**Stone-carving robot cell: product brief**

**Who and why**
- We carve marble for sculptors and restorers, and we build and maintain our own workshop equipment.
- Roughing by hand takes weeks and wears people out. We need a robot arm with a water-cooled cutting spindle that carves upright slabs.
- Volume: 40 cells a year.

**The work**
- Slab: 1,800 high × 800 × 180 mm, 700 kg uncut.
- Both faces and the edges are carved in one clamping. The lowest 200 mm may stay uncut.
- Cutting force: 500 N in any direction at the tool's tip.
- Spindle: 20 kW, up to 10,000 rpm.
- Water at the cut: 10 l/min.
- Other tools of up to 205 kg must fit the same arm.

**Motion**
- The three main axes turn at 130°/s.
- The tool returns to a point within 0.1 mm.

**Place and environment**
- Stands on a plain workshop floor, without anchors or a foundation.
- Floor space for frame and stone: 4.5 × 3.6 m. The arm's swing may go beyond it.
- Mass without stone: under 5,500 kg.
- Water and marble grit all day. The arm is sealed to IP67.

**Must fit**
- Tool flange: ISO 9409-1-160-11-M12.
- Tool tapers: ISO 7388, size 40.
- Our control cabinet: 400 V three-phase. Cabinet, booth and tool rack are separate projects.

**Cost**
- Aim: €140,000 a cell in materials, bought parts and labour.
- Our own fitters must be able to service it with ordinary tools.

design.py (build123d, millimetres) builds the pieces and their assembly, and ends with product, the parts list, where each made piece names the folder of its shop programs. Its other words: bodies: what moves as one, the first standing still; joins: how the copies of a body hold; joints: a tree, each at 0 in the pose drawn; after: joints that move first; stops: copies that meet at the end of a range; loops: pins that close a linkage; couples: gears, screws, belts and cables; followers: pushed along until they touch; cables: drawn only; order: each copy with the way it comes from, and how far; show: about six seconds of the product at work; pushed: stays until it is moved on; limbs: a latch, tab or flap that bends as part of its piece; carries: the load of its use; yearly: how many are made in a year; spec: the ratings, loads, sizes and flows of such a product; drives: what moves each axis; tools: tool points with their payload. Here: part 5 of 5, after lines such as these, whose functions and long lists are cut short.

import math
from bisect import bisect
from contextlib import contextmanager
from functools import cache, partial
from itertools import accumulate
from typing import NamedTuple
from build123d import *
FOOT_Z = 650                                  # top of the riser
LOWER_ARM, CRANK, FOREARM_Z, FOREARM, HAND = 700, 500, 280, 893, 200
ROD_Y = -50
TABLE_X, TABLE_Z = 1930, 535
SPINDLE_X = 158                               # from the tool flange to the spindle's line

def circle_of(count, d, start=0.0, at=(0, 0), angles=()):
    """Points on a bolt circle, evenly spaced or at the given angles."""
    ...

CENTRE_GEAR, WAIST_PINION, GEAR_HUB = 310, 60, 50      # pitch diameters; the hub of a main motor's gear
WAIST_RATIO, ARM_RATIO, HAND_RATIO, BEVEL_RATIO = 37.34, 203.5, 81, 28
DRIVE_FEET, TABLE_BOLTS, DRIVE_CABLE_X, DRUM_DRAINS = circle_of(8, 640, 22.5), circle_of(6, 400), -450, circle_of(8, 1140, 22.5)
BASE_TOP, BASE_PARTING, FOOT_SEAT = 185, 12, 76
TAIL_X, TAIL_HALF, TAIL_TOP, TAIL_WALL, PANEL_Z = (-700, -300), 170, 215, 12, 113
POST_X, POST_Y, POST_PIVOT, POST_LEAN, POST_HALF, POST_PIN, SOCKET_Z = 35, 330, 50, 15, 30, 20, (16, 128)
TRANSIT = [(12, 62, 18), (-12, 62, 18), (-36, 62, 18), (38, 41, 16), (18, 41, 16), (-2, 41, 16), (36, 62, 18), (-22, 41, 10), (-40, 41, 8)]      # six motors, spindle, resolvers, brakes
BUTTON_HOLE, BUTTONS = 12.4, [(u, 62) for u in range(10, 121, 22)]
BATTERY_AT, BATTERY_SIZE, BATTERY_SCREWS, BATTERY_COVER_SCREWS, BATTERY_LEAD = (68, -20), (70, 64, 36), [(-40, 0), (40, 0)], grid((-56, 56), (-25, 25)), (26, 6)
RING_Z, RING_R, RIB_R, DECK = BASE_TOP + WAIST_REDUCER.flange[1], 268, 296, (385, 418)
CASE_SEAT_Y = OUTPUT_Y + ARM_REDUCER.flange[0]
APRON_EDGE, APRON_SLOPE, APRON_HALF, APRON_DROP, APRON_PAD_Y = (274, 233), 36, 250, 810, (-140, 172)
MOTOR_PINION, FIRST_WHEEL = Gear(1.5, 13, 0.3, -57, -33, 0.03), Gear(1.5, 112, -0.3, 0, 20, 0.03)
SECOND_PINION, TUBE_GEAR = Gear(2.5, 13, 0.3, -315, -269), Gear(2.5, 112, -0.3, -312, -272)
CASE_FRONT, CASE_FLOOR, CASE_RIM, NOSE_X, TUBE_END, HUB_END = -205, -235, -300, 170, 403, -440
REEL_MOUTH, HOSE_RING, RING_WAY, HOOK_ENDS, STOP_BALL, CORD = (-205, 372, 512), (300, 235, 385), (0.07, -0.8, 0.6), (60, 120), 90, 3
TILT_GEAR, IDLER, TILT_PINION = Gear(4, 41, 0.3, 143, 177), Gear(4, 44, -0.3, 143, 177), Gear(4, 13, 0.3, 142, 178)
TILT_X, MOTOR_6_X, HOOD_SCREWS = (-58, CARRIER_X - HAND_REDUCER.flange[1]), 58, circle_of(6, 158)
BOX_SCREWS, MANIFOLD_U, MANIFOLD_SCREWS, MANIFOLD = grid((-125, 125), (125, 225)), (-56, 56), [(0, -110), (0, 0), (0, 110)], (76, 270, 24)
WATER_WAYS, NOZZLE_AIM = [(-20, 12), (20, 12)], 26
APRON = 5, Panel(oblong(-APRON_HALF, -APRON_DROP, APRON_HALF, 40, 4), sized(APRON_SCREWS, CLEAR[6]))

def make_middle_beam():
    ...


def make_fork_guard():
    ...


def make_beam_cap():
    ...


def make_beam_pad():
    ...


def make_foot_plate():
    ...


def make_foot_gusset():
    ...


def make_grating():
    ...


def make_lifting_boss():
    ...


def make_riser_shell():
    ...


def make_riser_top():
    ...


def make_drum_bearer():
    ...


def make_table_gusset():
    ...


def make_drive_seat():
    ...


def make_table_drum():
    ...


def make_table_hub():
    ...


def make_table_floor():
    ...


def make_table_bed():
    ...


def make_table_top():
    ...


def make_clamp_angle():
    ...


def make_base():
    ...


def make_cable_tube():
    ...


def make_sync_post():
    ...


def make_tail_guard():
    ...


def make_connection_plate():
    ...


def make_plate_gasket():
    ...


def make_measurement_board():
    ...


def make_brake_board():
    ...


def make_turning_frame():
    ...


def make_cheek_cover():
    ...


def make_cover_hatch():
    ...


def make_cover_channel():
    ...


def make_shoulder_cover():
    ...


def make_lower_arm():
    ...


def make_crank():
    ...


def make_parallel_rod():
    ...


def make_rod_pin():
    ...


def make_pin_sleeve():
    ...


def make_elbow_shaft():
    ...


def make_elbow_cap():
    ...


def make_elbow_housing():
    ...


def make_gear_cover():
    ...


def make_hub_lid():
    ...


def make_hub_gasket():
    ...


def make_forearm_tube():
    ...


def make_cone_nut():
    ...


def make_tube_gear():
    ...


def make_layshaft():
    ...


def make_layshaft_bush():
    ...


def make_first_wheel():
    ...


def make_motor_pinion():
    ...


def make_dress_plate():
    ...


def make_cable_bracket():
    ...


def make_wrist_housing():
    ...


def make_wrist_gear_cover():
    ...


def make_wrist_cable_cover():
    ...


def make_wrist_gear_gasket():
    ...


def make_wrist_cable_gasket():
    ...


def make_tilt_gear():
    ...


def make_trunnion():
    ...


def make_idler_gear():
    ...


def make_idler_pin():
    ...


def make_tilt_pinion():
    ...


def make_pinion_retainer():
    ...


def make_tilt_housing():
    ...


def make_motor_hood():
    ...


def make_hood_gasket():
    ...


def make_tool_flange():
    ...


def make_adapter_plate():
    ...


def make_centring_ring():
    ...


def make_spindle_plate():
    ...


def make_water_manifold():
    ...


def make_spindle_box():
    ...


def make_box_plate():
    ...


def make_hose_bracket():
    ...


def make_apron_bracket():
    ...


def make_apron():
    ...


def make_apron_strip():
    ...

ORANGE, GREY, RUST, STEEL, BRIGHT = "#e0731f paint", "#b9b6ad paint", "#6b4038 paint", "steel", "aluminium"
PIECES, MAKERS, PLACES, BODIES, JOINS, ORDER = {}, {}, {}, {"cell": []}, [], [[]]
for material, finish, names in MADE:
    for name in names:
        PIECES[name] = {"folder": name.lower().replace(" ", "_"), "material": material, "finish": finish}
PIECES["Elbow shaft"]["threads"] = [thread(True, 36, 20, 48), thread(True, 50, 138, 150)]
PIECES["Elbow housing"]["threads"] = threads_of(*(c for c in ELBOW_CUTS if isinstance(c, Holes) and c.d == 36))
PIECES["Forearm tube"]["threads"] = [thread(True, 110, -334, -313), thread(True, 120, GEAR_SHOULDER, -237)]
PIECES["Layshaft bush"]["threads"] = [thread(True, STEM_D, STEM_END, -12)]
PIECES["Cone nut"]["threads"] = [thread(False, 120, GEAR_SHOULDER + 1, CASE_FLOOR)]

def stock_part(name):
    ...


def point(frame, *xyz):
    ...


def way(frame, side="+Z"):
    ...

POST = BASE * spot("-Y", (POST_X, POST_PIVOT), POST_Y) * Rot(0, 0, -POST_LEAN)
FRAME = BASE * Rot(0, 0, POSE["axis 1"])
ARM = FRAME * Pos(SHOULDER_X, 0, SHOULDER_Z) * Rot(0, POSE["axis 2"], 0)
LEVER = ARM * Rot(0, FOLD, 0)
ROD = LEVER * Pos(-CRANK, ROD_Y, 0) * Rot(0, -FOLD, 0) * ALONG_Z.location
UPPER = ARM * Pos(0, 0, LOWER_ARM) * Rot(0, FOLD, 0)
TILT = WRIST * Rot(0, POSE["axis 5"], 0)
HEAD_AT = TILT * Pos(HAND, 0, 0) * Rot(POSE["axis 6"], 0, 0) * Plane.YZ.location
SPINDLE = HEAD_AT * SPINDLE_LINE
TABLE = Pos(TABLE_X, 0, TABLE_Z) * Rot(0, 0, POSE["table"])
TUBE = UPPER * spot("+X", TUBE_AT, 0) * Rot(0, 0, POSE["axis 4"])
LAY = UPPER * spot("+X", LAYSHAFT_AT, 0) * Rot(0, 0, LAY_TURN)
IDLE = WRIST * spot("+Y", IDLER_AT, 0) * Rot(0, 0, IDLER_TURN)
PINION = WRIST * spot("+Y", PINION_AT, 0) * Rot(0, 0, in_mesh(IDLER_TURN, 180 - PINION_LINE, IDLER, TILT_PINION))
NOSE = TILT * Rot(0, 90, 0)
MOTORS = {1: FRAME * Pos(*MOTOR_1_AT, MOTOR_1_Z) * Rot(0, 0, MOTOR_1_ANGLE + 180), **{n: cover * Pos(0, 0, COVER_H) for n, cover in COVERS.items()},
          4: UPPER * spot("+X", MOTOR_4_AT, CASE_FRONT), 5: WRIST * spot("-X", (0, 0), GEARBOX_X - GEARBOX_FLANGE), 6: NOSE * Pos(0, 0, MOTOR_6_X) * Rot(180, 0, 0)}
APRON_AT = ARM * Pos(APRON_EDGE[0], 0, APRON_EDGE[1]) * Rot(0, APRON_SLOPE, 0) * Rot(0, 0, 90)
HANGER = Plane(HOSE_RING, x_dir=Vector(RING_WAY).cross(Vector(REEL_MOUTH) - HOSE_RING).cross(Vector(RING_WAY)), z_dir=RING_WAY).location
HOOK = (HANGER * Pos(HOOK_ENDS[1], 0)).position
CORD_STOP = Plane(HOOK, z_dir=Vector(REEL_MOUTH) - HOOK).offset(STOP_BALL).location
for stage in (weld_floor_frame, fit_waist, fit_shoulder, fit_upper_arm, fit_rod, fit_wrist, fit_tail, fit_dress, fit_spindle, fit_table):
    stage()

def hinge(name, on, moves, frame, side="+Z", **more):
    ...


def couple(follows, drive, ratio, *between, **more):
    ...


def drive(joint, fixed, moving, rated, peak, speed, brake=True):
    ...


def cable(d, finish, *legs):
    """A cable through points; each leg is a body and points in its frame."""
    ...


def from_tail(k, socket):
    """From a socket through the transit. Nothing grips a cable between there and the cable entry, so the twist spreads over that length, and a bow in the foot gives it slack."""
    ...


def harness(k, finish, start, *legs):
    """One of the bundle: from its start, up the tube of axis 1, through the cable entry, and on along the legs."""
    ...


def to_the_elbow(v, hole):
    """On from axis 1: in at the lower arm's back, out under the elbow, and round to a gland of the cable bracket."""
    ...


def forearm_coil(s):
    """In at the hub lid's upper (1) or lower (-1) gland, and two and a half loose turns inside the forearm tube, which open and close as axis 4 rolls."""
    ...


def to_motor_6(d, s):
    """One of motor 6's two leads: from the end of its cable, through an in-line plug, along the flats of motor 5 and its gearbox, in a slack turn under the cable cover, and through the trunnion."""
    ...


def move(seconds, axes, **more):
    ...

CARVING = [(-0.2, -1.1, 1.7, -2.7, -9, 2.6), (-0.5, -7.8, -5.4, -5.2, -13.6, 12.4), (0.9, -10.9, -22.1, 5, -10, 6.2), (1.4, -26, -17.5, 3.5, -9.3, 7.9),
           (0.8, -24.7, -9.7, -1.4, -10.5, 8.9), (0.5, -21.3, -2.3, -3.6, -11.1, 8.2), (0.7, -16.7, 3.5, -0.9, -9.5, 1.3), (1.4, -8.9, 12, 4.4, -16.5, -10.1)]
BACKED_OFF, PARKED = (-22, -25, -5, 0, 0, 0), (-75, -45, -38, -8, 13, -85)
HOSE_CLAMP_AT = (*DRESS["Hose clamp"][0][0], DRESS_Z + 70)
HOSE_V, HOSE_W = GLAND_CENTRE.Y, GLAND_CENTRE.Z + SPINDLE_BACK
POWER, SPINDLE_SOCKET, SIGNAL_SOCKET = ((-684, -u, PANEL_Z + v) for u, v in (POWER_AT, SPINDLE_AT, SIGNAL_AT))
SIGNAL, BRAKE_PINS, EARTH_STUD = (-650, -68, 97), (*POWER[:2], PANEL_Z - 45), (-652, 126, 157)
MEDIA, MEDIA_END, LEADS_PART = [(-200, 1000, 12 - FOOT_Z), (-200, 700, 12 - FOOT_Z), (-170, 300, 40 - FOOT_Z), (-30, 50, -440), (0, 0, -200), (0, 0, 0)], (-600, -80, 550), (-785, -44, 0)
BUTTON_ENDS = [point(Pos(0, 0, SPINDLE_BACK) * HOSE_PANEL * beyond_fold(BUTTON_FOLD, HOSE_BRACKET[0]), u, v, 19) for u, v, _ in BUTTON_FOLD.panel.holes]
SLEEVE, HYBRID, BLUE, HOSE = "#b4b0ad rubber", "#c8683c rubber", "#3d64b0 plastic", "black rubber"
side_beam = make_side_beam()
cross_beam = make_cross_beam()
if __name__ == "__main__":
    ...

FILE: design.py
    beam_cap = make_beam_cap()
    beam_pad = make_beam_pad()
    fork_guard = make_fork_guard()
    lifting_boss = make_lifting_boss()
    foot_plate = make_foot_plate()
    foot_gusset = make_foot_gusset()
    middle_beam = make_middle_beam()
    grating = make_grating()
    drum_bearer = make_drum_bearer()
    table_gusset = make_table_gusset()
    drive_seat = make_drive_seat()
    table_drum = make_table_drum()
    riser_shell = make_riser_shell()
    riser_top = make_riser_top()
    turning_frame = make_turning_frame()
    base = make_base()
    cable_tube = make_cable_tube()
    sync_post = make_sync_post()
    lower_arm = make_lower_arm()
    crank = make_crank()
    shoulder_cover = make_shoulder_cover()
    cheek_cover = make_cheek_cover()
    cover_channel = make_cover_channel()
    cover_hatch = make_cover_hatch()
    elbow_housing = make_elbow_housing()
    forearm_tube = make_forearm_tube()
    cone_nut = make_cone_nut()
    layshaft_bush = make_layshaft_bush()
    layshaft = make_layshaft()
    first_wheel = make_first_wheel()
    tube_gear = make_tube_gear()
    gear_cover = make_gear_cover()
    motor_pinion = make_motor_pinion()
    elbow_shaft = make_elbow_shaft()
    elbow_cap = make_elbow_cap()
    parallel_rod = make_parallel_rod()
    rod_pin = make_rod_pin()
    pin_sleeve = make_pin_sleeve()
    wrist_housing = make_wrist_housing()
    tilt_housing = make_tilt_housing()
    hood_gasket = make_hood_gasket()
    motor_hood = make_motor_hood()
    tool_flange = make_tool_flange()
    tilt_gear = make_tilt_gear()
    trunnion = make_trunnion()
    tilt_pinion = make_tilt_pinion()
    pinion_retainer = make_pinion_retainer()
    idler_gear = make_idler_gear()
    idler_pin = make_idler_pin()
    wrist_gear_gasket = make_wrist_gear_gasket()
    wrist_gear_cover = make_wrist_gear_cover()
    wrist_cable_gasket = make_wrist_cable_gasket()
    wrist_cable_cover = make_wrist_cable_cover()
    plate_gasket = make_plate_gasket()
    connection_plate = make_connection_plate()
    brake_board = make_brake_board()
    measurement_board = make_measurement_board()
    tail_guard = make_tail_guard()
    hub_gasket = make_hub_gasket()
    hub_lid = make_hub_lid()
    cable_bracket = make_cable_bracket()
    dress_plate = make_dress_plate()
    apron_bracket = make_apron_bracket()
    apron = make_apron()
    apron_strip = make_apron_strip()
    adapter_plate = make_adapter_plate()
    centring_ring = make_centring_ring()
    spindle_plate = make_spindle_plate()
    spindle_box = make_spindle_box()
    box_plate = make_box_plate()
    water_manifold = make_water_manifold()
    hose_bracket = make_hose_bracket()
    table_floor = make_table_floor()
    table_hub = make_table_hub()
    table_bed = make_table_bed()
    table_top = make_table_top()
    clamp_angle = make_clamp_angle()
    assembly = Compound(children=[
        *[place * side_beam for place in PLACES["Side beam"]],  # Side beam
        *[place * cross_beam for place in PLACES["Cross beam"]],  # Cross beam
        *[place * beam_cap for place in PLACES["Beam cap"]],  # Beam cap
        *[place * beam_pad for place in PLACES["Beam pad"]],  # Beam pad
        *[place * fork_guard for place in PLACES["Fork guard"]],  # Fork guard
        *[place * lifting_boss for place in PLACES["Lifting boss"]],  # Lifting boss
        *[place * foot_plate for place in PLACES["Foot plate"]],  # Foot plate
        *[place * foot_gusset for place in PLACES["Foot gusset"]],  # Foot gusset
        *[place * middle_beam for place in PLACES["Middle beam"]],  # Middle beam
        *[place * grating for place in PLACES["Grating"]],  # Grating
        PLACES["Drum bearer"][0] * drum_bearer,  # Drum bearer-1
        *[place * table_gusset for place in PLACES["Table gusset"]],  # Table gusset
        PLACES["Drive seat"][0] * drive_seat,  # Drive seat-1
        PLACES["Table drum"][0] * table_drum,  # Table drum-1
        PLACES["Riser shell"][0] * riser_shell,  # Riser shell-1
        PLACES["Riser top"][0] * riser_top,  # Riser top-1
        *[place * stock_part("Levelling foot") for place in PLACES["Levelling foot"]],  # Levelling foot
        *[place * stock_part("Nut M24") for place in PLACES["Nut M24"]],  # Nut M24
        PLACES["Eye bolt"][0] * stock_part("Eye bolt"),  # Eye bolt-1
        *[place * stock_part("Dowel 20x40") for place in PLACES["Dowel 20x40"]],  # Dowel 20x40
        PLACES["Turning frame"][0] * turning_frame,  # Turning frame-1
        *[place * stock_part("Oil plug") for place in PLACES["Oil plug"]],  # Oil plug
        PLACES["Waist reducer case"][0] * stock_part("Waist reducer case"),  # Waist reducer case-1
        PLACES["Waist reducer carrier"][0] * stock_part("Waist reducer carrier"),  # Waist reducer carrier-1
        PLACES["Waist reducer seal"][0] * stock_part("Waist reducer seal"),  # Waist reducer seal-1
        *[place * stock_part("Waist reducer main bearing") for place in PLACES["Waist reducer main bearing"]],  # Waist reducer main bearing
        PLACES["Waist reducer centre gear"][0] * stock_part("Waist reducer centre gear"),  # Waist reducer centre gear-1
        *[place * stock_part("Screw M12x70") for place in PLACES["Screw M12x70"]],  # Screw M12x70
        PLACES["Base"][0] * base,  # Base-1
        PLACES["Cable tube"][0] * cable_tube,  # Cable tube-1
        *[place * stock_part("Plug M10") for place in PLACES["Plug M10"]],  # Plug M10
        *[place * stock_part("Flush oil plug") for place in PLACES["Flush oil plug"]],  # Flush oil plug
        PLACES["Sync post"][0] * sync_post,  # Sync post-1
        PLACES["Dowel 20x120"][0] * stock_part("Dowel 20x120"),  # Dowel 20x120-1
        *[place * stock_part("Screw M16x60") for place in PLACES["Screw M16x60"]],  # Screw M16x60
        PLACES["Shaft seal 105x130"][0] * stock_part("Shaft seal 105x130"),  # Shaft seal 105x130-1
        PLACES["Seal sleeve 105"][0] * stock_part("Seal sleeve 105"),  # Seal sleeve 105-1
        *[place * stock_part("Washer M24") for place in PLACES["Washer M24"]],  # Washer M24
        *[place * stock_part("Foot bolt") for place in PLACES["Foot bolt"]],  # Foot bolt
        *[place * stock_part("O-ring 152") for place in PLACES["O-ring 152"]],  # O-ring 152
        *[place * stock_part("Main motor case") for place in PLACES["Main motor case"]],  # Main motor case
        *[place * stock_part("Main motor stator") for place in PLACES["Main motor stator"]],  # Main motor stator
        *[place * stock_part("Main motor bearing") for place in PLACES["Main motor bearing"]],  # Main motor bearing
        *[place * stock_part("Main motor brake") for place in PLACES["Main motor brake"]],  # Main motor brake
        *[place * stock_part("Main motor resolver") for place in PLACES["Main motor resolver"]],  # Main motor resolver
        *[place * stock_part("Main motor rotor") for place in PLACES["Main motor rotor"]],  # Main motor rotor
        *[place * stock_part("Key 10x8x32") for place in PLACES["Key 10x8x32"]],  # Key 10x8x32
        PLACES["Waist reducer pinion"][0] * stock_part("Waist reducer pinion"),  # Waist reducer pinion-1
        *[place * stock_part("Screw M12x45") for place in PLACES["Screw M12x45"]],  # Screw M12x45
        *[place * stock_part("Screw M10x30") for place in PLACES["Screw M10x30"]],  # Screw M10x30
        PLACES["Cable entry"][0] * stock_part("Cable entry"),  # Cable entry-1
        *[place * stock_part("Screw M6x16") for place in PLACES["Screw M6x16"]],  # Screw M6x16
        PLACES["Lower arm"][0] * lower_arm,  # Lower arm-1
        PLACES["Bearing 6024 outer ring"][0] * stock_part("Bearing 6024 outer ring"),  # Bearing 6024 outer ring-1
        PLACES["Bearing 6024 inner ring"][0] * stock_part("Bearing 6024 inner ring"),  # Bearing 6024 inner ring-1
        PLACES["Crank"][0] * crank,  # Crank-1
        PLACES["V-ring"][0] * stock_part("V-ring"),  # V-ring-1
        *[place * stock_part("Stop buffer") for place in PLACES["Stop buffer"]],  # Stop buffer
        *[place * stock_part("Arm reducer case") for place in PLACES["Arm reducer case"]],  # Arm reducer case
        *[place * stock_part("Arm reducer carrier") for place in PLACES["Arm reducer carrier"]],  # Arm reducer carrier
        *[place * stock_part("Arm reducer seal") for place in PLACES["Arm reducer seal"]],  # Arm reducer seal
        *[place * stock_part("Arm reducer main bearing") for place in PLACES["Arm reducer main bearing"]],  # Arm reducer main bearing
        *[place * stock_part("Screw M12x50") for place in PLACES["Screw M12x50"]],  # Screw M12x50
        *[place * stock_part("Screw M16x120") for place in PLACES["Screw M16x120"]],  # Screw M16x120
        *[place * stock_part("O-ring 411") for place in PLACES["O-ring 411"]],  # O-ring 411
        *[place * shoulder_cover for place in PLACES["Shoulder cover"]],  # Shoulder cover
        *[place * stock_part("Arm reducer input gear") for place in PLACES["Arm reducer input gear"]],  # Arm reducer input gear
        PLACES["Cheek cover"][0] * cheek_cover,  # Cheek cover-1
        PLACES["Cover channel"][0] * cover_channel,  # Cover channel-1
        *[place * stock_part("Screw M6x12") for place in PLACES["Screw M6x12"]],  # Screw M6x12
        PLACES["Cover hatch"][0] * cover_hatch,  # Cover hatch-1
        *[place * stock_part("Screw M4x6") for place in PLACES["Screw M4x6"]],  # Screw M4x6
        PLACES["Elbow housing"][0] * elbow_housing,  # Elbow housing-1
        PLACES["Bearing 32932 outer ring"][0] * stock_part("Bearing 32932 outer ring"),  # Bearing 32932 outer ring-1
        PLACES["Bearing 32932 inner ring"][0] * stock_part("Bearing 32932 inner ring"),  # Bearing 32932 inner ring-1
        PLACES["Shaft seal 180x220"][0] * stock_part("Shaft seal 180x220"),  # Shaft seal 180x220-1
        PLACES["Seal sleeve 180"][0] * stock_part("Seal sleeve 180"),  # Seal sleeve 180-1
        PLACES["Forearm tube"][0] * forearm_tube,  # Forearm tube-1
        PLACES["Setting ring 120"][0] * stock_part("Setting ring 120"),  # Setting ring 120-1
        PLACES["Bearing 32924 outer ring"][0] * stock_part("Bearing 32924 outer ring"),  # Bearing 32924 outer ring-1
        PLACES["Bearing 32924 inner ring"][0] * stock_part("Bearing 32924 inner ring"),  # Bearing 32924 inner ring-1
        PLACES["Cone nut"][0] * cone_nut,  # Cone nut-1
        PLACES["Key 28x10x50"][0] * stock_part("Key 28x10x50"),  # Key 28x10x50-1
        *[place * layshaft_bush for place in PLACES["Layshaft bush"]],  # Layshaft bush
        *[place * stock_part("O-ring 55") for place in PLACES["O-ring 55"]],  # O-ring 55
        *[place * stock_part("Bearing 32005 outer ring") for place in PLACES["Bearing 32005 outer ring"]],  # Bearing 32005 outer ring
        *[place * stock_part("Bearing 32005 inner ring") for place in PLACES["Bearing 32005 inner ring"]],  # Bearing 32005 inner ring
        PLACES["Layshaft"][0] * layshaft,  # Layshaft-1
        PLACES["Key 8x7x20"][0] * stock_part("Key 8x7x20"),  # Key 8x7x20-1
        PLACES["First wheel"][0] * first_wheel,  # First wheel-1
        PLACES["Tube gear"][0] * tube_gear,  # Tube gear-1
        PLACES["Setting ring 25"][0] * stock_part("Setting ring 25"),  # Setting ring 25-1
        PLACES["Lock nut KM22"][0] * stock_part("Lock nut KM22"),  # Lock nut KM22-1
        *[place * stock_part("Dowel 8x20") for place in PLACES["Dowel 8x20"]],  # Dowel 8x20
        PLACES["Gear cover"][0] * gear_cover,  # Gear cover-1
        PLACES["Shaft seal 100x125"][0] * stock_part("Shaft seal 100x125"),  # Shaft seal 100x125-1
        PLACES["Seal sleeve 100"][0] * stock_part("Seal sleeve 100"),  # Seal sleeve 100-1
        *[place * stock_part("Screw M8x50") for place in PLACES["Screw M8x50"]],  # Screw M8x50
        *[place * stock_part("Washer M12") for place in PLACES["Washer M12"]],  # Washer M12
        *[place * stock_part("Nut M12") for place in PLACES["Nut M12"]],  # Nut M12
        PLACES["O-ring 114"][0] * stock_part("O-ring 114"),  # O-ring 114-1
        PLACES["Wrist motor case"][0] * stock_part("Wrist motor case"),  # Wrist motor case-1
        PLACES["Wrist motor stator"][0] * stock_part("Wrist motor stator"),  # Wrist motor stator-1
        *[place * stock_part("Wrist motor bearing") for place in PLACES["Wrist motor bearing"]],  # Wrist motor bearing
        PLACES["Wrist motor brake"][0] * stock_part("Wrist motor brake"),  # Wrist motor brake-1
        PLACES["Wrist motor resolver"][0] * stock_part("Wrist motor resolver"),  # Wrist motor resolver-1
        PLACES["Wrist motor rotor"][0] * stock_part("Wrist motor rotor"),  # Wrist motor rotor-1
        PLACES["Wrist motor plug"][0] * stock_part("Wrist motor plug"),  # Wrist motor plug-1
        PLACES["Motor pinion"][0] * motor_pinion,  # Motor pinion-1
        PLACES["Dowel 6x30"][0] * stock_part("Dowel 6x30"),  # Dowel 6x30-1
        *[place * stock_part("Screw M8x25") for place in PLACES["Screw M8x25"]],  # Screw M8x25
        *[place * elbow_shaft for place in PLACES["Elbow shaft"]],  # Elbow shaft
        *[place * stock_part("Shaft seal 60x80") for place in PLACES["Shaft seal 60x80"]],  # Shaft seal 60x80
        *[place * stock_part("Seal sleeve 60") for place in PLACES["Seal sleeve 60"]],  # Seal sleeve 60
        *[place * stock_part("Bearing 33210 outer ring") for place in PLACES["Bearing 33210 outer ring"]],  # Bearing 33210 outer ring
        *[place * stock_part("Bearing 33210 inner ring") for place in PLACES["Bearing 33210 inner ring"]],  # Bearing 33210 inner ring
        *[place * stock_part("Lock nut KM10") for place in PLACES["Lock nut KM10"]],  # Lock nut KM10
        *[place * elbow_cap for place in PLACES["Elbow cap"]],  # Elbow cap
        PLACES["Parallel rod"][0] * parallel_rod,  # Parallel rod-1
        *[place * stock_part("Bearing NNF5010 outer ring") for place in PLACES["Bearing NNF5010 outer ring"]],  # Bearing NNF5010 outer ring
        *[place * stock_part("Bearing NNF5010 inner ring") for place in PLACES["Bearing NNF5010 inner ring"]],  # Bearing NNF5010 inner ring
        *[place * rod_pin for place in PLACES["Rod pin"]],  # Rod pin
        *[place * pin_sleeve for place in PLACES["Pin sleeve"]],  # Pin sleeve
        *[place * stock_part("Screw M12x35") for place in PLACES["Screw M12x35"]],  # Screw M12x35
        PLACES["Wrist housing"][0] * wrist_housing,  # Wrist housing-1
        PLACES["Bevel gearbox case"][0] * stock_part("Bevel gearbox case"),  # Bevel gearbox case-1
        PLACES["Bevel gearbox output"][0] * stock_part("Bevel gearbox output"),  # Bevel gearbox output-1
        PLACES["Bevel gearbox input"][0] * stock_part("Bevel gearbox input"),  # Bevel gearbox input-1
        PLACES["Tilt motor case"][0] * stock_part("Tilt motor case"),  # Tilt motor case-1
        PLACES["Tilt motor stator"][0] * stock_part("Tilt motor stator"),  # Tilt motor stator-1
        *[place * stock_part("Tilt motor bearing") for place in PLACES["Tilt motor bearing"]],  # Tilt motor bearing
        PLACES["Tilt motor brake"][0] * stock_part("Tilt motor brake"),  # Tilt motor brake-1
        PLACES["Tilt motor resolver"][0] * stock_part("Tilt motor resolver"),  # Tilt motor resolver-1
        PLACES["Tilt motor rotor"][0] * stock_part("Tilt motor rotor"),  # Tilt motor rotor-1
        PLACES["Tilt motor plug"][0] * stock_part("Tilt motor plug"),  # Tilt motor plug-1
        PLACES["Key 8x7x32"][0] * stock_part("Key 8x7x32"),  # Key 8x7x32-1

        *[place * stock_part("Screw M6x20") for place in PLACES["Screw M6x20"]],  # Screw M6x20
        *[place * stock_part("Screw M8x30") for place in PLACES["Screw M8x30"]],  # Screw M8x30
        PLACES["Tilt housing"][0] * tilt_housing,  # Tilt housing-1
        PLACES["Hand reducer case"][0] * stock_part("Hand reducer case"),  # Hand reducer case-1
        PLACES["Hand reducer carrier"][0] * stock_part("Hand reducer carrier"),  # Hand reducer carrier-1
        PLACES["Hand reducer seal"][0] * stock_part("Hand reducer seal"),  # Hand reducer seal-1
        *[place * stock_part("Hand reducer main bearing") for place in PLACES["Hand reducer main bearing"]],  # Hand reducer main bearing
        *[place * stock_part("Screw M8x40") for place in PLACES["Screw M8x40"]],  # Screw M8x40
        PLACES["Hand motor case"][0] * stock_part("Hand motor case"),  # Hand motor case-1
        PLACES["Hand motor stator"][0] * stock_part("Hand motor stator"),  # Hand motor stator-1
        *[place * stock_part("Hand motor bearing") for place in PLACES["Hand motor bearing"]],  # Hand motor bearing
        PLACES["Hand motor brake"][0] * stock_part("Hand motor brake"),  # Hand motor brake-1
        PLACES["Hand motor resolver"][0] * stock_part("Hand motor resolver"),  # Hand motor resolver-1
        PLACES["Hand motor rotor"][0] * stock_part("Hand motor rotor"),  # Hand motor rotor-1
        PLACES["Hand motor plug"][0] * stock_part("Hand motor plug"),  # Hand motor plug-1
        PLACES["Key 6x6x25"][0] * stock_part("Key 6x6x25"),  # Key 6x6x25-1
        PLACES["Hand reducer input gear"][0] * stock_part("Hand reducer input gear"),  # Hand reducer input gear-1
        PLACES["Screw M6x25"][0] * stock_part("Screw M6x25"),  # Screw M6x25-1
        PLACES["Hood gasket"][0] * hood_gasket,  # Hood gasket-1
        PLACES["Motor hood"][0] * motor_hood,  # Motor hood-1
        *[place * stock_part("Dowel 10x20") for place in PLACES["Dowel 10x20"]],  # Dowel 10x20
        PLACES["Tool flange"][0] * tool_flange,  # Tool flange-1
        *[place * stock_part("Shaft seal 80x100") for place in PLACES["Shaft seal 80x100"]],  # Shaft seal 80x100
        *[place * stock_part("Seal sleeve 80") for place in PLACES["Seal sleeve 80"]],  # Seal sleeve 80
        *[place * stock_part("Bearing 32916 outer ring") for place in PLACES["Bearing 32916 outer ring"]],  # Bearing 32916 outer ring
        *[place * stock_part("Bearing 32916 inner ring") for place in PLACES["Bearing 32916 inner ring"]],  # Bearing 32916 inner ring
        *[place * stock_part("Friction washer") for place in PLACES["Friction washer"]],  # Friction washer
        PLACES["Tilt gear"][0] * tilt_gear,  # Tilt gear-1
        *[place * stock_part("Screw M12x80") for place in PLACES["Screw M12x80"]],  # Screw M12x80
        PLACES["Setting ring 80"][0] * stock_part("Setting ring 80"),  # Setting ring 80-1
        PLACES["Trunnion"][0] * trunnion,  # Trunnion-1
        *[place * stock_part("Screw M10x60") for place in PLACES["Screw M10x60"]],  # Screw M10x60
        PLACES["Shaft seal 38x62"][0] * stock_part("Shaft seal 38x62"),  # Shaft seal 38x62-1
        PLACES["Tilt pinion"][0] * tilt_pinion,  # Tilt pinion-1
        PLACES["Bearing NUP2208 outer ring"][0] * stock_part("Bearing NUP2208 outer ring"),  # Bearing NUP2208 outer ring-1
        PLACES["Bearing NUP2208 inner ring"][0] * stock_part("Bearing NUP2208 inner ring"),  # Bearing NUP2208 inner ring-1
        PLACES["Circlip 40"][0] * stock_part("Circlip 40"),  # Circlip 40-1
        PLACES["Pinion retainer"][0] * pinion_retainer,  # Pinion retainer-1
        PLACES["Idler gear"][0] * idler_gear,  # Idler gear-1
        PLACES["Bearing NNC4916 outer ring"][0] * stock_part("Bearing NNC4916 outer ring"),  # Bearing NNC4916 outer ring-1
        PLACES["Bearing NNC4916 inner ring"][0] * stock_part("Bearing NNC4916 inner ring"),  # Bearing NNC4916 inner ring-1
        PLACES["Circlip 110"][0] * stock_part("Circlip 110"),  # Circlip 110-1
        PLACES["Idler pin"][0] * idler_pin,  # Idler pin-1
        PLACES["Wrist gear gasket"][0] * wrist_gear_gasket,  # Wrist gear gasket-1
        PLACES["Wrist gear cover"][0] * wrist_gear_cover,  # Wrist gear cover-1
        PLACES["Wrist cable gasket"][0] * wrist_cable_gasket,  # Wrist cable gasket-1
        PLACES["Wrist cable cover"][0] * wrist_cable_cover,  # Wrist cable cover-1
        *[place * stock_part("Screw M12x40") for place in PLACES["Screw M12x40"]],  # Screw M12x40
        *[place * stock_part("Earth lug") for place in PLACES["Earth lug"]],  # Earth lug
        PLACES["Cable transit"][0] * stock_part("Cable transit"),  # Cable transit-1
        PLACES["Plate gasket"][0] * plate_gasket,  # Plate gasket-1
        PLACES["Connection plate"][0] * connection_plate,  # Connection plate-1
        PLACES["Power socket"][0] * stock_part("Power socket"),  # Power socket-1
        PLACES["Spindle socket"][0] * stock_part("Spindle socket"),  # Spindle socket-1
        PLACES["Socket"][0] * stock_part("Socket"),  # Socket-1
        *[place * stock_part("Screw M3x8") for place in PLACES["Screw M3x8"]],  # Screw M3x8
        *[place * stock_part("Screw M4x10") for place in PLACES["Screw M4x10"]],  # Screw M4x10
        *[place * stock_part("Push button") for place in PLACES["Push button"]],  # Push button
        *[place * stock_part("Button nut") for place in PLACES["Button nut"]],  # Button nut
        PLACES["Screw M6x8"][0] * stock_part("Screw M6x8"),  # Screw M6x8-1
        PLACES["Battery"][0] * stock_part("Battery"),  # Battery-1
        PLACES["Battery cover"][0] * stock_part("Battery cover"),  # Battery cover-1
        *[place * stock_part("Spacer M3") for place in PLACES["Spacer M3"]],  # Spacer M3
        PLACES["Brake board"][0] * brake_board,  # Brake board-1
        PLACES["Measurement board"][0] * measurement_board,  # Measurement board-1
        *[place * stock_part("Screw M3x6") for place in PLACES["Screw M3x6"]],  # Screw M3x6
        PLACES["Tail guard"][0] * tail_guard,  # Tail guard-1
        *[place * stock_part("Screw M8x16") for place in PLACES["Screw M8x16"]],  # Screw M8x16
        PLACES["Hub gasket"][0] * hub_gasket,  # Hub gasket-1
        PLACES["Hub lid"][0] * hub_lid,  # Hub lid-1
        *[place * stock_part("Cable gland") for place in PLACES["Cable gland"]],  # Cable gland
        *[place * stock_part("Gland nut") for place in PLACES["Gland nut"]],  # Gland nut
        PLACES["Cable bracket"][0] * cable_bracket,  # Cable bracket-1
        *[place * stock_part("Screw M10x20") for place in PLACES["Screw M10x20"]],  # Screw M10x20
        PLACES["Dress plate"][0] * dress_plate,  # Dress plate-1
        *[place * stock_part("Screw M10x25") for place in PLACES["Screw M10x25"]],  # Screw M10x25
        *[place * stock_part("Valve block") for place in PLACES["Valve block"]],  # Valve block
        PLACES["Junction box"][0] * stock_part("Junction box"),  # Junction box-1
        *[place * stock_part("Regulator") for place in PLACES["Regulator"]],  # Regulator
        PLACES["Hose clamp"][0] * stock_part("Hose clamp"),  # Hose clamp-1
        PLACES["Hose reel"][0] * stock_part("Hose reel"),  # Hose reel-1
        PLACES["Flow meter"][0] * stock_part("Flow meter"),  # Flow meter-1
        PLACES["Cord stop"][0] * stock_part("Cord stop"),  # Cord stop-1
        PLACES["Snap hook"][0] * stock_part("Snap hook"),  # Snap hook-1
        PLACES["Apron bracket"][0] * apron_bracket,  # Apron bracket-1
        PLACES["Apron"][0] * apron,  # Apron-1
        PLACES["Apron strip"][0] * apron_strip,  # Apron strip-1
        *[place * stock_part("Nut M6") for place in PLACES["Nut M6"]],  # Nut M6
        PLACES["Dowel 12x24"][0] * stock_part("Dowel 12x24"),  # Dowel 12x24-1
        PLACES["Adapter plate"][0] * adapter_plate,  # Adapter plate-1
        PLACES["Centring ring"][0] * centring_ring,  # Centring ring-1
        PLACES["Spindle housing"][0] * stock_part("Spindle housing"),  # Spindle housing-1
        PLACES["Spindle stator"][0] * stock_part("Spindle stator"),  # Spindle stator-1
        *[place * stock_part("Spindle bearing") for place in PLACES["Spindle bearing"]],  # Spindle bearing
        PLACES["Spindle shaft"][0] * stock_part("Spindle shaft"),  # Spindle shaft-1
        PLACES["Spindle plate"][0] * spindle_plate,  # Spindle plate-1
        *[place * stock_part("Screw M12x30") for place in PLACES["Screw M12x30"]],  # Screw M12x30
        PLACES["Spindle box"][0] * spindle_box,  # Spindle box-1
        PLACES["Box plate"][0] * box_plate,  # Box plate-1
        *[place * water_manifold for place in PLACES["Water manifold"]],  # Water manifold
        *[place * stock_part("Screw M6x30") for place in PLACES["Screw M6x30"]],  # Screw M6x30
        *[place * stock_part("Water inlet") for place in PLACES["Water inlet"]],  # Water inlet
        *[place * stock_part("Water nozzle") for place in PLACES["Water nozzle"]],  # Water nozzle
        PLACES["Hose bracket"][0] * hose_bracket,  # Hose bracket-1
        *[place * stock_part("Screw M8x20") for place in PLACES["Screw M8x20"]],  # Screw M8x20
        PLACES["Hose gland"][0] * stock_part("Hose gland"),  # Hose gland-1
        PLACES["Tool holder"][0] * stock_part("Tool holder"),  # Tool holder-1
        PLACES["Diamond burr"][0] * stock_part("Diamond burr"),  # Diamond burr-1
        PLACES["Grommet"][0] * stock_part("Grommet"),  # Grommet-1
        PLACES["Table drive"][0] * stock_part("Table drive"),  # Table drive-1
        PLACES["Table drive flange"][0] * stock_part("Table drive flange"),  # Table drive flange-1
        *[place * stock_part("Washer M16") for place in PLACES["Washer M16"]],  # Washer M16
        *[place * stock_part("Screw M16x45") for place in PLACES["Screw M16x45"]],  # Screw M16x45
        PLACES["Table floor"][0] * table_floor,  # Table floor-1
        PLACES["Table hub"][0] * table_hub,  # Table hub-1
        PLACES["Table bed"][0] * table_bed,  # Table bed-1
        PLACES["Table top"][0] * table_top,  # Table top-1
        *[place * stock_part("Screw M20x70") for place in PLACES["Screw M20x70"]],  # Screw M20x70
        PLACES["Marble slab"][0] * stock_part("Marble slab"),  # Marble slab-1
        *[place * stock_part("T-nut") for place in PLACES["T-nut"]],  # T-nut
        *[place * clamp_angle for place in PLACES["Clamp angle"]],  # Clamp angle
        *[place * stock_part("Washer 16") for place in PLACES["Washer 16"]],  # Washer 16
        *[place * stock_part("Tie rod") for place in PLACES["Tie rod"]],  # Tie rod
        *[place * stock_part("Nut M16") for place in PLACES["Nut M16"]],  # Nut M16
    ])

product = {
    "name": "Stone-carving robot cell",
    "yearly": 40,
    "pieces": PIECES,
    "bodies": BODIES,
    "joins": JOINS,      # welds are MAG fillets
    # The ranges are those of the bare arm. The controller also keeps the two arms 20 to 160 degrees apart, the spindle plates off the wrist
    # (they can meet beyond 105 degrees of axis 5), the hose from winding up and the arm off its cell. Just past their ranges, axis 1 meets its post and axes 2 and 3 their buffers.
    "joints": [
        hinge("axis 1", "cell", "frame", FRAME * Pos(0, 0, RING_Z)),
        hinge("axis 2", "frame", "lower arm", ARM * Pos(0, CASE_SEAT_Y, 0), "+Y"),
        hinge("axis 3", "frame", "crank", LEVER * Pos(0, -CASE_SEAT_Y, 0), "+Y"),
        hinge("elbow", "lower arm", "upper arm", UPPER, "+Y"),
        hinge("rod eye", "crank", "rod", ROD),
        hinge("axis 4", "upper arm", "forearm", TUBE),
        hinge("axis 5", "forearm", "tilt", TILT, "+Y"),
        hinge("axis 6", "tilt", "head", NOSE * Pos(0, 0, TILT_X[1])),
        hinge("spindle", "head", "spindle", SPINDLE),
        hinge("table", "cell", "table", TABLE * Pos(0, 0, -145)),
        hinge("stop post", "cell", "stop post", POST, range=[0, 2 * POST_LEAN]),
        hinge("centre gear", "frame", "centre gear", FRAME * Pos(0, 0, BASE_TOP + 106)),
        *(hinge(f"rotor {n}", on, f"rotor {n}", MOTORS[n] * Pos(0, 0, 14)) for n, on in enumerate(("frame", "frame", "frame", "upper arm", "forearm", "tilt"), 1)),
        hinge("layshaft", "upper arm", "layshaft", LAY * Pos(0, 0, CASE_FLOOR)),
        hinge("idler", "forearm", "idler", IDLE * Pos(0, 0, 160)),
        hinge("tilt pinion", "forearm", "tilt pinion", PINION * Pos(0, 0, 131))],
    "stops": [{"joint": "stop post", "at": lean, "between": ["Sync post-1", "Base-1"]} for lean in (0, 2 * POST_LEAN)],
    "followers": [{"joint": "stop post", "between": ["Sync post-1", "Turning frame-1"], "pushed": True}],
    "loops": [{"between": ["rod", "upper arm"], "at": point(UPPER, -CRANK, ROD_Y, 0), "axis": way(UPPER, "+Y")}],
    "couples": [
        couple("centre gear", "axis 1", -WAIST_RATIO, "Waist reducer centre gear-1", "Waist reducer carrier-1", unit=True),
        couple("rotor 1", "centre gear", -CENTRE_GEAR / WAIST_PINION, "Waist reducer pinion-1", "Waist reducer centre gear-1", unit=True),
        couple("rotor 2", "axis 2", ARM_RATIO, "Arm reducer input gear-1", "Arm reducer carrier-1", unit=True),
        couple("rotor 3", "axis 3", ARM_RATIO, "Arm reducer input gear-2", "Arm reducer carrier-2", unit=True),
        couple("layshaft", "axis 4", -TUBE_GEAR.teeth / SECOND_PINION.teeth, "Layshaft-1", "Tube gear-1"),
        couple("rotor 4", "layshaft", -FIRST_WHEEL.teeth / MOTOR_PINION.teeth, "Motor pinion-1", "First wheel-1"),
        couple("idler", "axis 5", -TILT_GEAR.teeth / IDLER.teeth, "Idler gear-1", "Tilt gear-1"),
        couple("tilt pinion", "idler", -IDLER.teeth / TILT_PINION.teeth, "Tilt pinion-1", "Idler gear-1"),
        couple("rotor 5", "tilt pinion", BEVEL_RATIO, "Bevel gearbox input-1", "Bevel gearbox output-1", unit=True),
        couple("rotor 6", "axis 6", -HAND_RATIO, "Hand reducer input gear-1", "Hand reducer carrier-1", unit=True)],
    # Rated torque: the motor's, times the ratio, times 0.85 for cycloidal, 0.83 for bevel and spur, 0.96 for spur gearing.
    "drives": [
        drive("axis 1", "Main motor stator-1", "Main motor rotor-1", 4690, 12000, 130),
        drive("axis 2", "Main motor stator-2", "Main motor rotor-2", 4940, 14000, 130),
        drive("axis 3", "Main motor stator-3", "Main motor rotor-3", 4940, 14000, 130),
        drive("axis 4", "Wrist motor stator-1", "Wrist motor rotor-1", 1190, 2400, 150),
        drive("axis 5", "Tilt motor stator-1", "Tilt motor rotor-1", 1230, 2400, 120),
        drive("axis 6", "Hand motor stator-1", "Hand motor rotor-1", 650, 1600, 190),
        drive("spindle", "Spindle stator-1", "Spindle shaft-1", 32, 42, 60000, False),
        drive("table", "Table drive-1", "Table drive flange-1", 2500, 6000, 30)],
    "tools": [{"on": "Tool flange-1", "at": point(HEAD_AT, 0, 0, 0), "payload_kg": 205}],      # the spindle head takes 80 kg of it
    "limbs": [{"name": "apron", "of": "Apron-1", "box": [[-APRON_HALF - 1, -APRON_DROP - 1, -1], [APRON_HALF + 1, -8, APRON[0] + 1]],
               "at": point(APRON_AT, 0, -8, 0), "axis": way(ARM, "+Y"), "range": [0, 45], "after": {"axis 1": -45, "axis 2": -45, "axis 3": -30}}],
    # Rails, all from the cabinet through the three sockets in the tail, no two of which take the same plug. The cabinet holds their fuses; its two-channel
    # chain of stop buttons and booth door cuts the drives, the inverter and the brake board's RELEASE line (on its DC side), so that all brakes close.
    #   power socket:   six drives, 400 V: 14 A (40 A peak) to motors 1 to 3, 8 A (16 A) to motors 4 and 5, 5 A (12 A) to motor 6; earth;
    #                   RELEASE, 24 V 4.5 A, behind the chain; IN, 24 V 4.5 A, for the six hand-release buttons alone. IN is battery-backed and taken ahead of
    #                   the chain, so it stays live with the door open, a stop pressed or the mains off; without the cabinet, any 24 V on that contact serves.
    #   signal socket:  24 V, 0.2 A and RS-485 to the measurement board, whose battery (7.2 V) goes on pulsing and reading the resolvers when the 24 V is gone
    #   spindle socket: inverter, 400 V, 38 A (50 A peak); earth; 24 V, 1 A to the valves and to the spindle's clamp and heat sensors and its two release buttons
    # Both earths end on a stud in the base casting, and leads of 10 mm2 bond the connection plate and the floor frame to it.
    # Each motor's hybrid cable holds its three phases and earth, its brake pair from the brake board, and three resolver pairs from the measurement board.
    # Behind motor 5, motor 6's own cable parts into two thin leads that pass the wrist: 4 x 0.75 and 2 x 0.5 mm2 for power and brake, and 3 x 2 x 0.14 mm2 for the resolver.
    # The table's motor, brake and resolver have a seventh drive and a cable of their own.
    # Four tubes come up through the riser unbroken in one sleeve, and never enter the tail: cutting water (flow meter, regulator, valve, nozzles: 10 l/min at 13 m/s), air (regulator and valve to the
    # tool release, a second regulator to the nose's seal), and the spindle's coolant, out and back.
    # Where a cable or tube branches, the splice or tee is left out, and so are the plugs at the boards and under the main motors' caps
    "cables": [
        # in the tail
        cable(6, SLEEVE, ("cell", SIGNAL_SOCKET, (-645, 55, 150), (-630, 15, 100), (-640, -10, 90), (-655, -20, 90))),
        cable(6, SLEEVE, ("cell", BRAKE_PINS, (-650, 80, 45), (-660, 10, 55), (-672, -15, 70))),
        cable(6, "green plastic", ("cell", POWER, (-662, 120, 125), EARTH_STUD)),
        cable(6, "green plastic", ("cell", SPINDLE_SOCKET, (-655, 90, 110), EARTH_STUD)),
        cable(6, "green plastic", ("cell", EARTH_STUD, (-665, 95, 150), (-655, 30, 180), (-678, -8, 160), (-698, -24, 155))),
        cable(6, "green plastic", ("cell", (-589, 135, 218), (-560, 160, 226), (-545, 195, 190), (-500, 222, 40), (-436, 225, 3))),
        cable(3, "red plastic", ("cell", (-726, -34, 119), *((x, -BATTERY_LEAD[0], PANEL_Z + BATTERY_LEAD[1]) for x in (-714, -700)), (-690, -8, 120), (-670, 2, 121), (-648, -8, 122), (-655, -25, 125))),
        *(cable(3, "red plastic", ("cell", (-688, -u, PANEL_Z + v), (-670, -u, PANEL_Z + v - 8), (-672, -u, PANEL_Z + 25))) for u, v in BUTTONS),
        cable(10, SLEEVE, ("cell", SIGNAL, (-600, -50, 85), *((x, *TRANSIT[7][:2]) for x in (-500, -430, -370)))),
        cable(8, SLEEVE, ("cell", (-674, -68, 52), (-660, -66, 36), (-600, -50, 40), *((x, *TRANSIT[8][:2]) for x in (-500, -430, -370)))),
        # to the motors
        harness(0, SLEEVE, from_tail(0, POWER), ("frame", (-60, -20, 545), (-150, -45, 500), (-215, -10, 480))),
        cable(34, SLEEVE, ("frame", (-215, -10, 480), (-275, 28, 525), (-262, 42, 600), (-195, 89, 610))),
        harness(1, SLEEVE, from_tail(1, POWER), ("frame", (20, 65, 540), (45, 150, 515), (28, 205, 468), (5, 260, 455))),
        cable(44, SLEEVE, ("frame", (5, 260, 455), (14, 325, 455), (65, 372, 455), (210, 420, 460), (290, 520, 560), (300, 545, 706))),
        harness(2, SLEEVE, from_tail(2, POWER), ("frame", (30, -70, 535), (190, -150, 500), (280, -250, 505), (285, -300, 526))),
        cable(40, SLEEVE, ("frame", (285, -300, 526), (285, -345, 527), (290, -450, 490), (300, -530, 570), (300, -545, 706))),
        harness(3, HYBRID, from_tail(3, POWER), *to_the_elbow(37, 4),
                ("upper arm", (-350, -145, 78), (-390, 0, 95), (-330, 170, 80), (-100, 230, 110), (90, 240, 125), (140, 241, 180), (105, 241, 226), (67, 241, 227))),
        harness(4, HYBRID, from_tail(4, POWER), *to_the_elbow(3, 3), ("upper arm", (-420, -200, 190), (-550, -90, 280)), *forearm_coil(1), ("forearm", (-760, 0, 0), (-718, 0, 0))),
        harness(5, HYBRID, from_tail(5, POWER), *to_the_elbow(20, 1), ("upper arm", (-430, -200, 135), (-555, -90, 230)), *forearm_coil(-1), ("forearm", LEADS_PART)),
        *to_motor_6(9, -1), *to_motor_6(7, 1),
        cable(16, SLEEVE, ("cell", *((TABLE_X + DRIVE_CABLE_X, y, z - FOOT_Z) for y, z in ((0, 200), (0, 100), (0, 62), (55, 14), (1000, 10))))),
        # to the dress plate, and on it
        harness(6, SLEEVE, from_tail(6, SPINDLE_SOCKET), *to_the_elbow(-36, 2),
                ("upper arm", (-430, -280, 220), (-590, -215, 420), (-575, -170, 530), (-470, -110, 520), (-430, -30, 508), (-430, 1, 508))),
        harness(7, SLEEVE, MEDIA, *to_the_elbow(-16, 0), ("upper arm", (-450, -300, 170), (-625, -190, 420), (-635, -110, 530), MEDIA_END)),
        cable(10, BLUE, ("upper arm", MEDIA_END, (-622, -60, 525), (-628, -35, 515))),
        cable(10, BLUE, ("upper arm", (-600, -20, 505), (-570, -38, 505), (-535, -50, 505))),
        cable(10, BLUE, ("upper arm", (-485, -50, 505), (-430, -70, 570), (-365, -70, 500))),
        cable(6, BLUE, ("upper arm", MEDIA_END, (-480, -150, 570), (-300, -160, 520), (-145, -140, 505))),
        cable(6, BLUE, ("upper arm", (-95, -140, 505), (-58, -140, 530), (-20, -140, 505))),
        cable(6, BLUE, ("upper arm", (-120, -115, 505), (-160, -20, 540), (-190, 70, 500))),
        cable(6, SLEEVE, ("upper arm", (-340, 1, 508), (-340, -20, 520), (-335, -42, 535))),
        cable(6, SLEEVE, ("upper arm", (-266, 65, 508), (-245, 72, 520), (-222, 81, 535))),
        *(cable(d, finish, ("upper arm", *start, (-110, HOSE_CLAMP_AT[1] + v - 25, HOSE_CLAMP_AT[2] + w), (-30, HOSE_CLAMP_AT[1] + v, HOSE_CLAMP_AT[2] + w))) for d, finish, v, w, *start in (
            (18, SLEEVE, 15, -10, (-266, 185, 508), (-200, 190, 515)), (10, BLUE, -15, 3, (-295, -70, 500), (-220, -50, 550), (-130, 40, 565)),
            (6, BLUE, -5, -18, (-155, 100, 500), (-135, 140, 520)), (6, SLEEVE, -16, -9, (5, -115, 505), (-90, 40, 570)),
            *((8, BLUE, v, 18, MEDIA_END, (-500, v - 20, 605), (-280, v, 600), (-150, 70 + v, 590)) for v in (-5, 5)))),
        # the hose with its collar, cord and sling, and what leaves it at the spindle
        cable(75, HOSE, ("upper arm", HOSE_CLAMP_AT, (25, 225, 529), (105, 215, 460), (185, 200, 300), (290, 205, 110), (400, 260, 10), (475, 345, 70), (400, 360, 250), HOSE_RING, (420, 90, 455), (580, -40, 465), (765, -185, 470)),
              ("head", (60, HOSE_V + 150, 20), (0, HOSE_V + 130, HOSE_W - 20), (0, HOSE_V + 50, HOSE_W), (0, HOSE_V + 8, HOSE_W))),
        cable(82, SLEEVE, ("upper arm", *(point(HANGER, 0, 0, z) for z in (-18, 18)))),
        cable(CORD, STEEL, ("upper arm", REEL_MOUTH, CORD_STOP.position, HOOK)),
        cable(CORD, HOSE, ("upper arm", *(point(HANGER, *p, 0) for p in [(HOOK_ENDS[0], 1), *circle_of(6, 85, angles=range(55, 306, 50)), (HOOK_ENDS[0], -1)]))),
        *(cable(8, BLUE if w < 0 else SLEEVE, ("head", ((u + w) / 4, HOSE_V, HOSE_W + 12), ((u + w) / 2, 310, HOSE_W + 45), (u + w, 210, 270), (u + w, 157, 270))) for u in MANIFOLD_U for w, _ in WATER_WAYS),
        *(cable(d, finish, ("head", (u / 5, HOSE_V, HOSE_W - 10), (u, 300, (HOSE_W + w) / 2), (u, 210, w), (u, 150, w)))
          for d, finish, u, w in ((18, HOSE, 75, 100), (8, BLUE, -80, 215), (8, BLUE, 80, 215), (8, SLEEVE, -75, 100), (6, SLEEVE, -86, 160))),
        cable(6, BLUE, ("head", (0, HOSE_V, HOSE_W - 20), (0, 330, SPINDLE_X + 8), (0, 275, SPINDLE_X))),
        *(cable(4, SLEEVE, ("head", (10, HOSE_V, HOSE_W), (35, y, z), (x, y, z))) for x, y, z in BUTTON_ENDS)],
    # Every screw, plug, lock nut and stub shaft goes in with locking and sealing compound, and joint faces without a ring or gasket get flange sealant;
    # cables are pulled in before their covers close, and the gearing is filled with oil last. The steps leave these out
    "order": ORDER[0],
    "show": [*(move(0.55, axes, spindle=720 * n) for n, axes in enumerate(CARVING, 1)), move(0.7, BACKED_OFF), move(1.4, PARKED), {"move": {"table": 190}, "seconds": 1.4}],
    "carries": [{"on": ["Table top-1"], "newtons": 7000}],      # the uncut block
    "spec": {"grams": 4370000, "volts": 400, "ip": 67,      # the sealing is the arm's
             "loads": [{"on": "Diamond burr-1", "newtons": 500, "way": [0, 0, 1]}]},
}
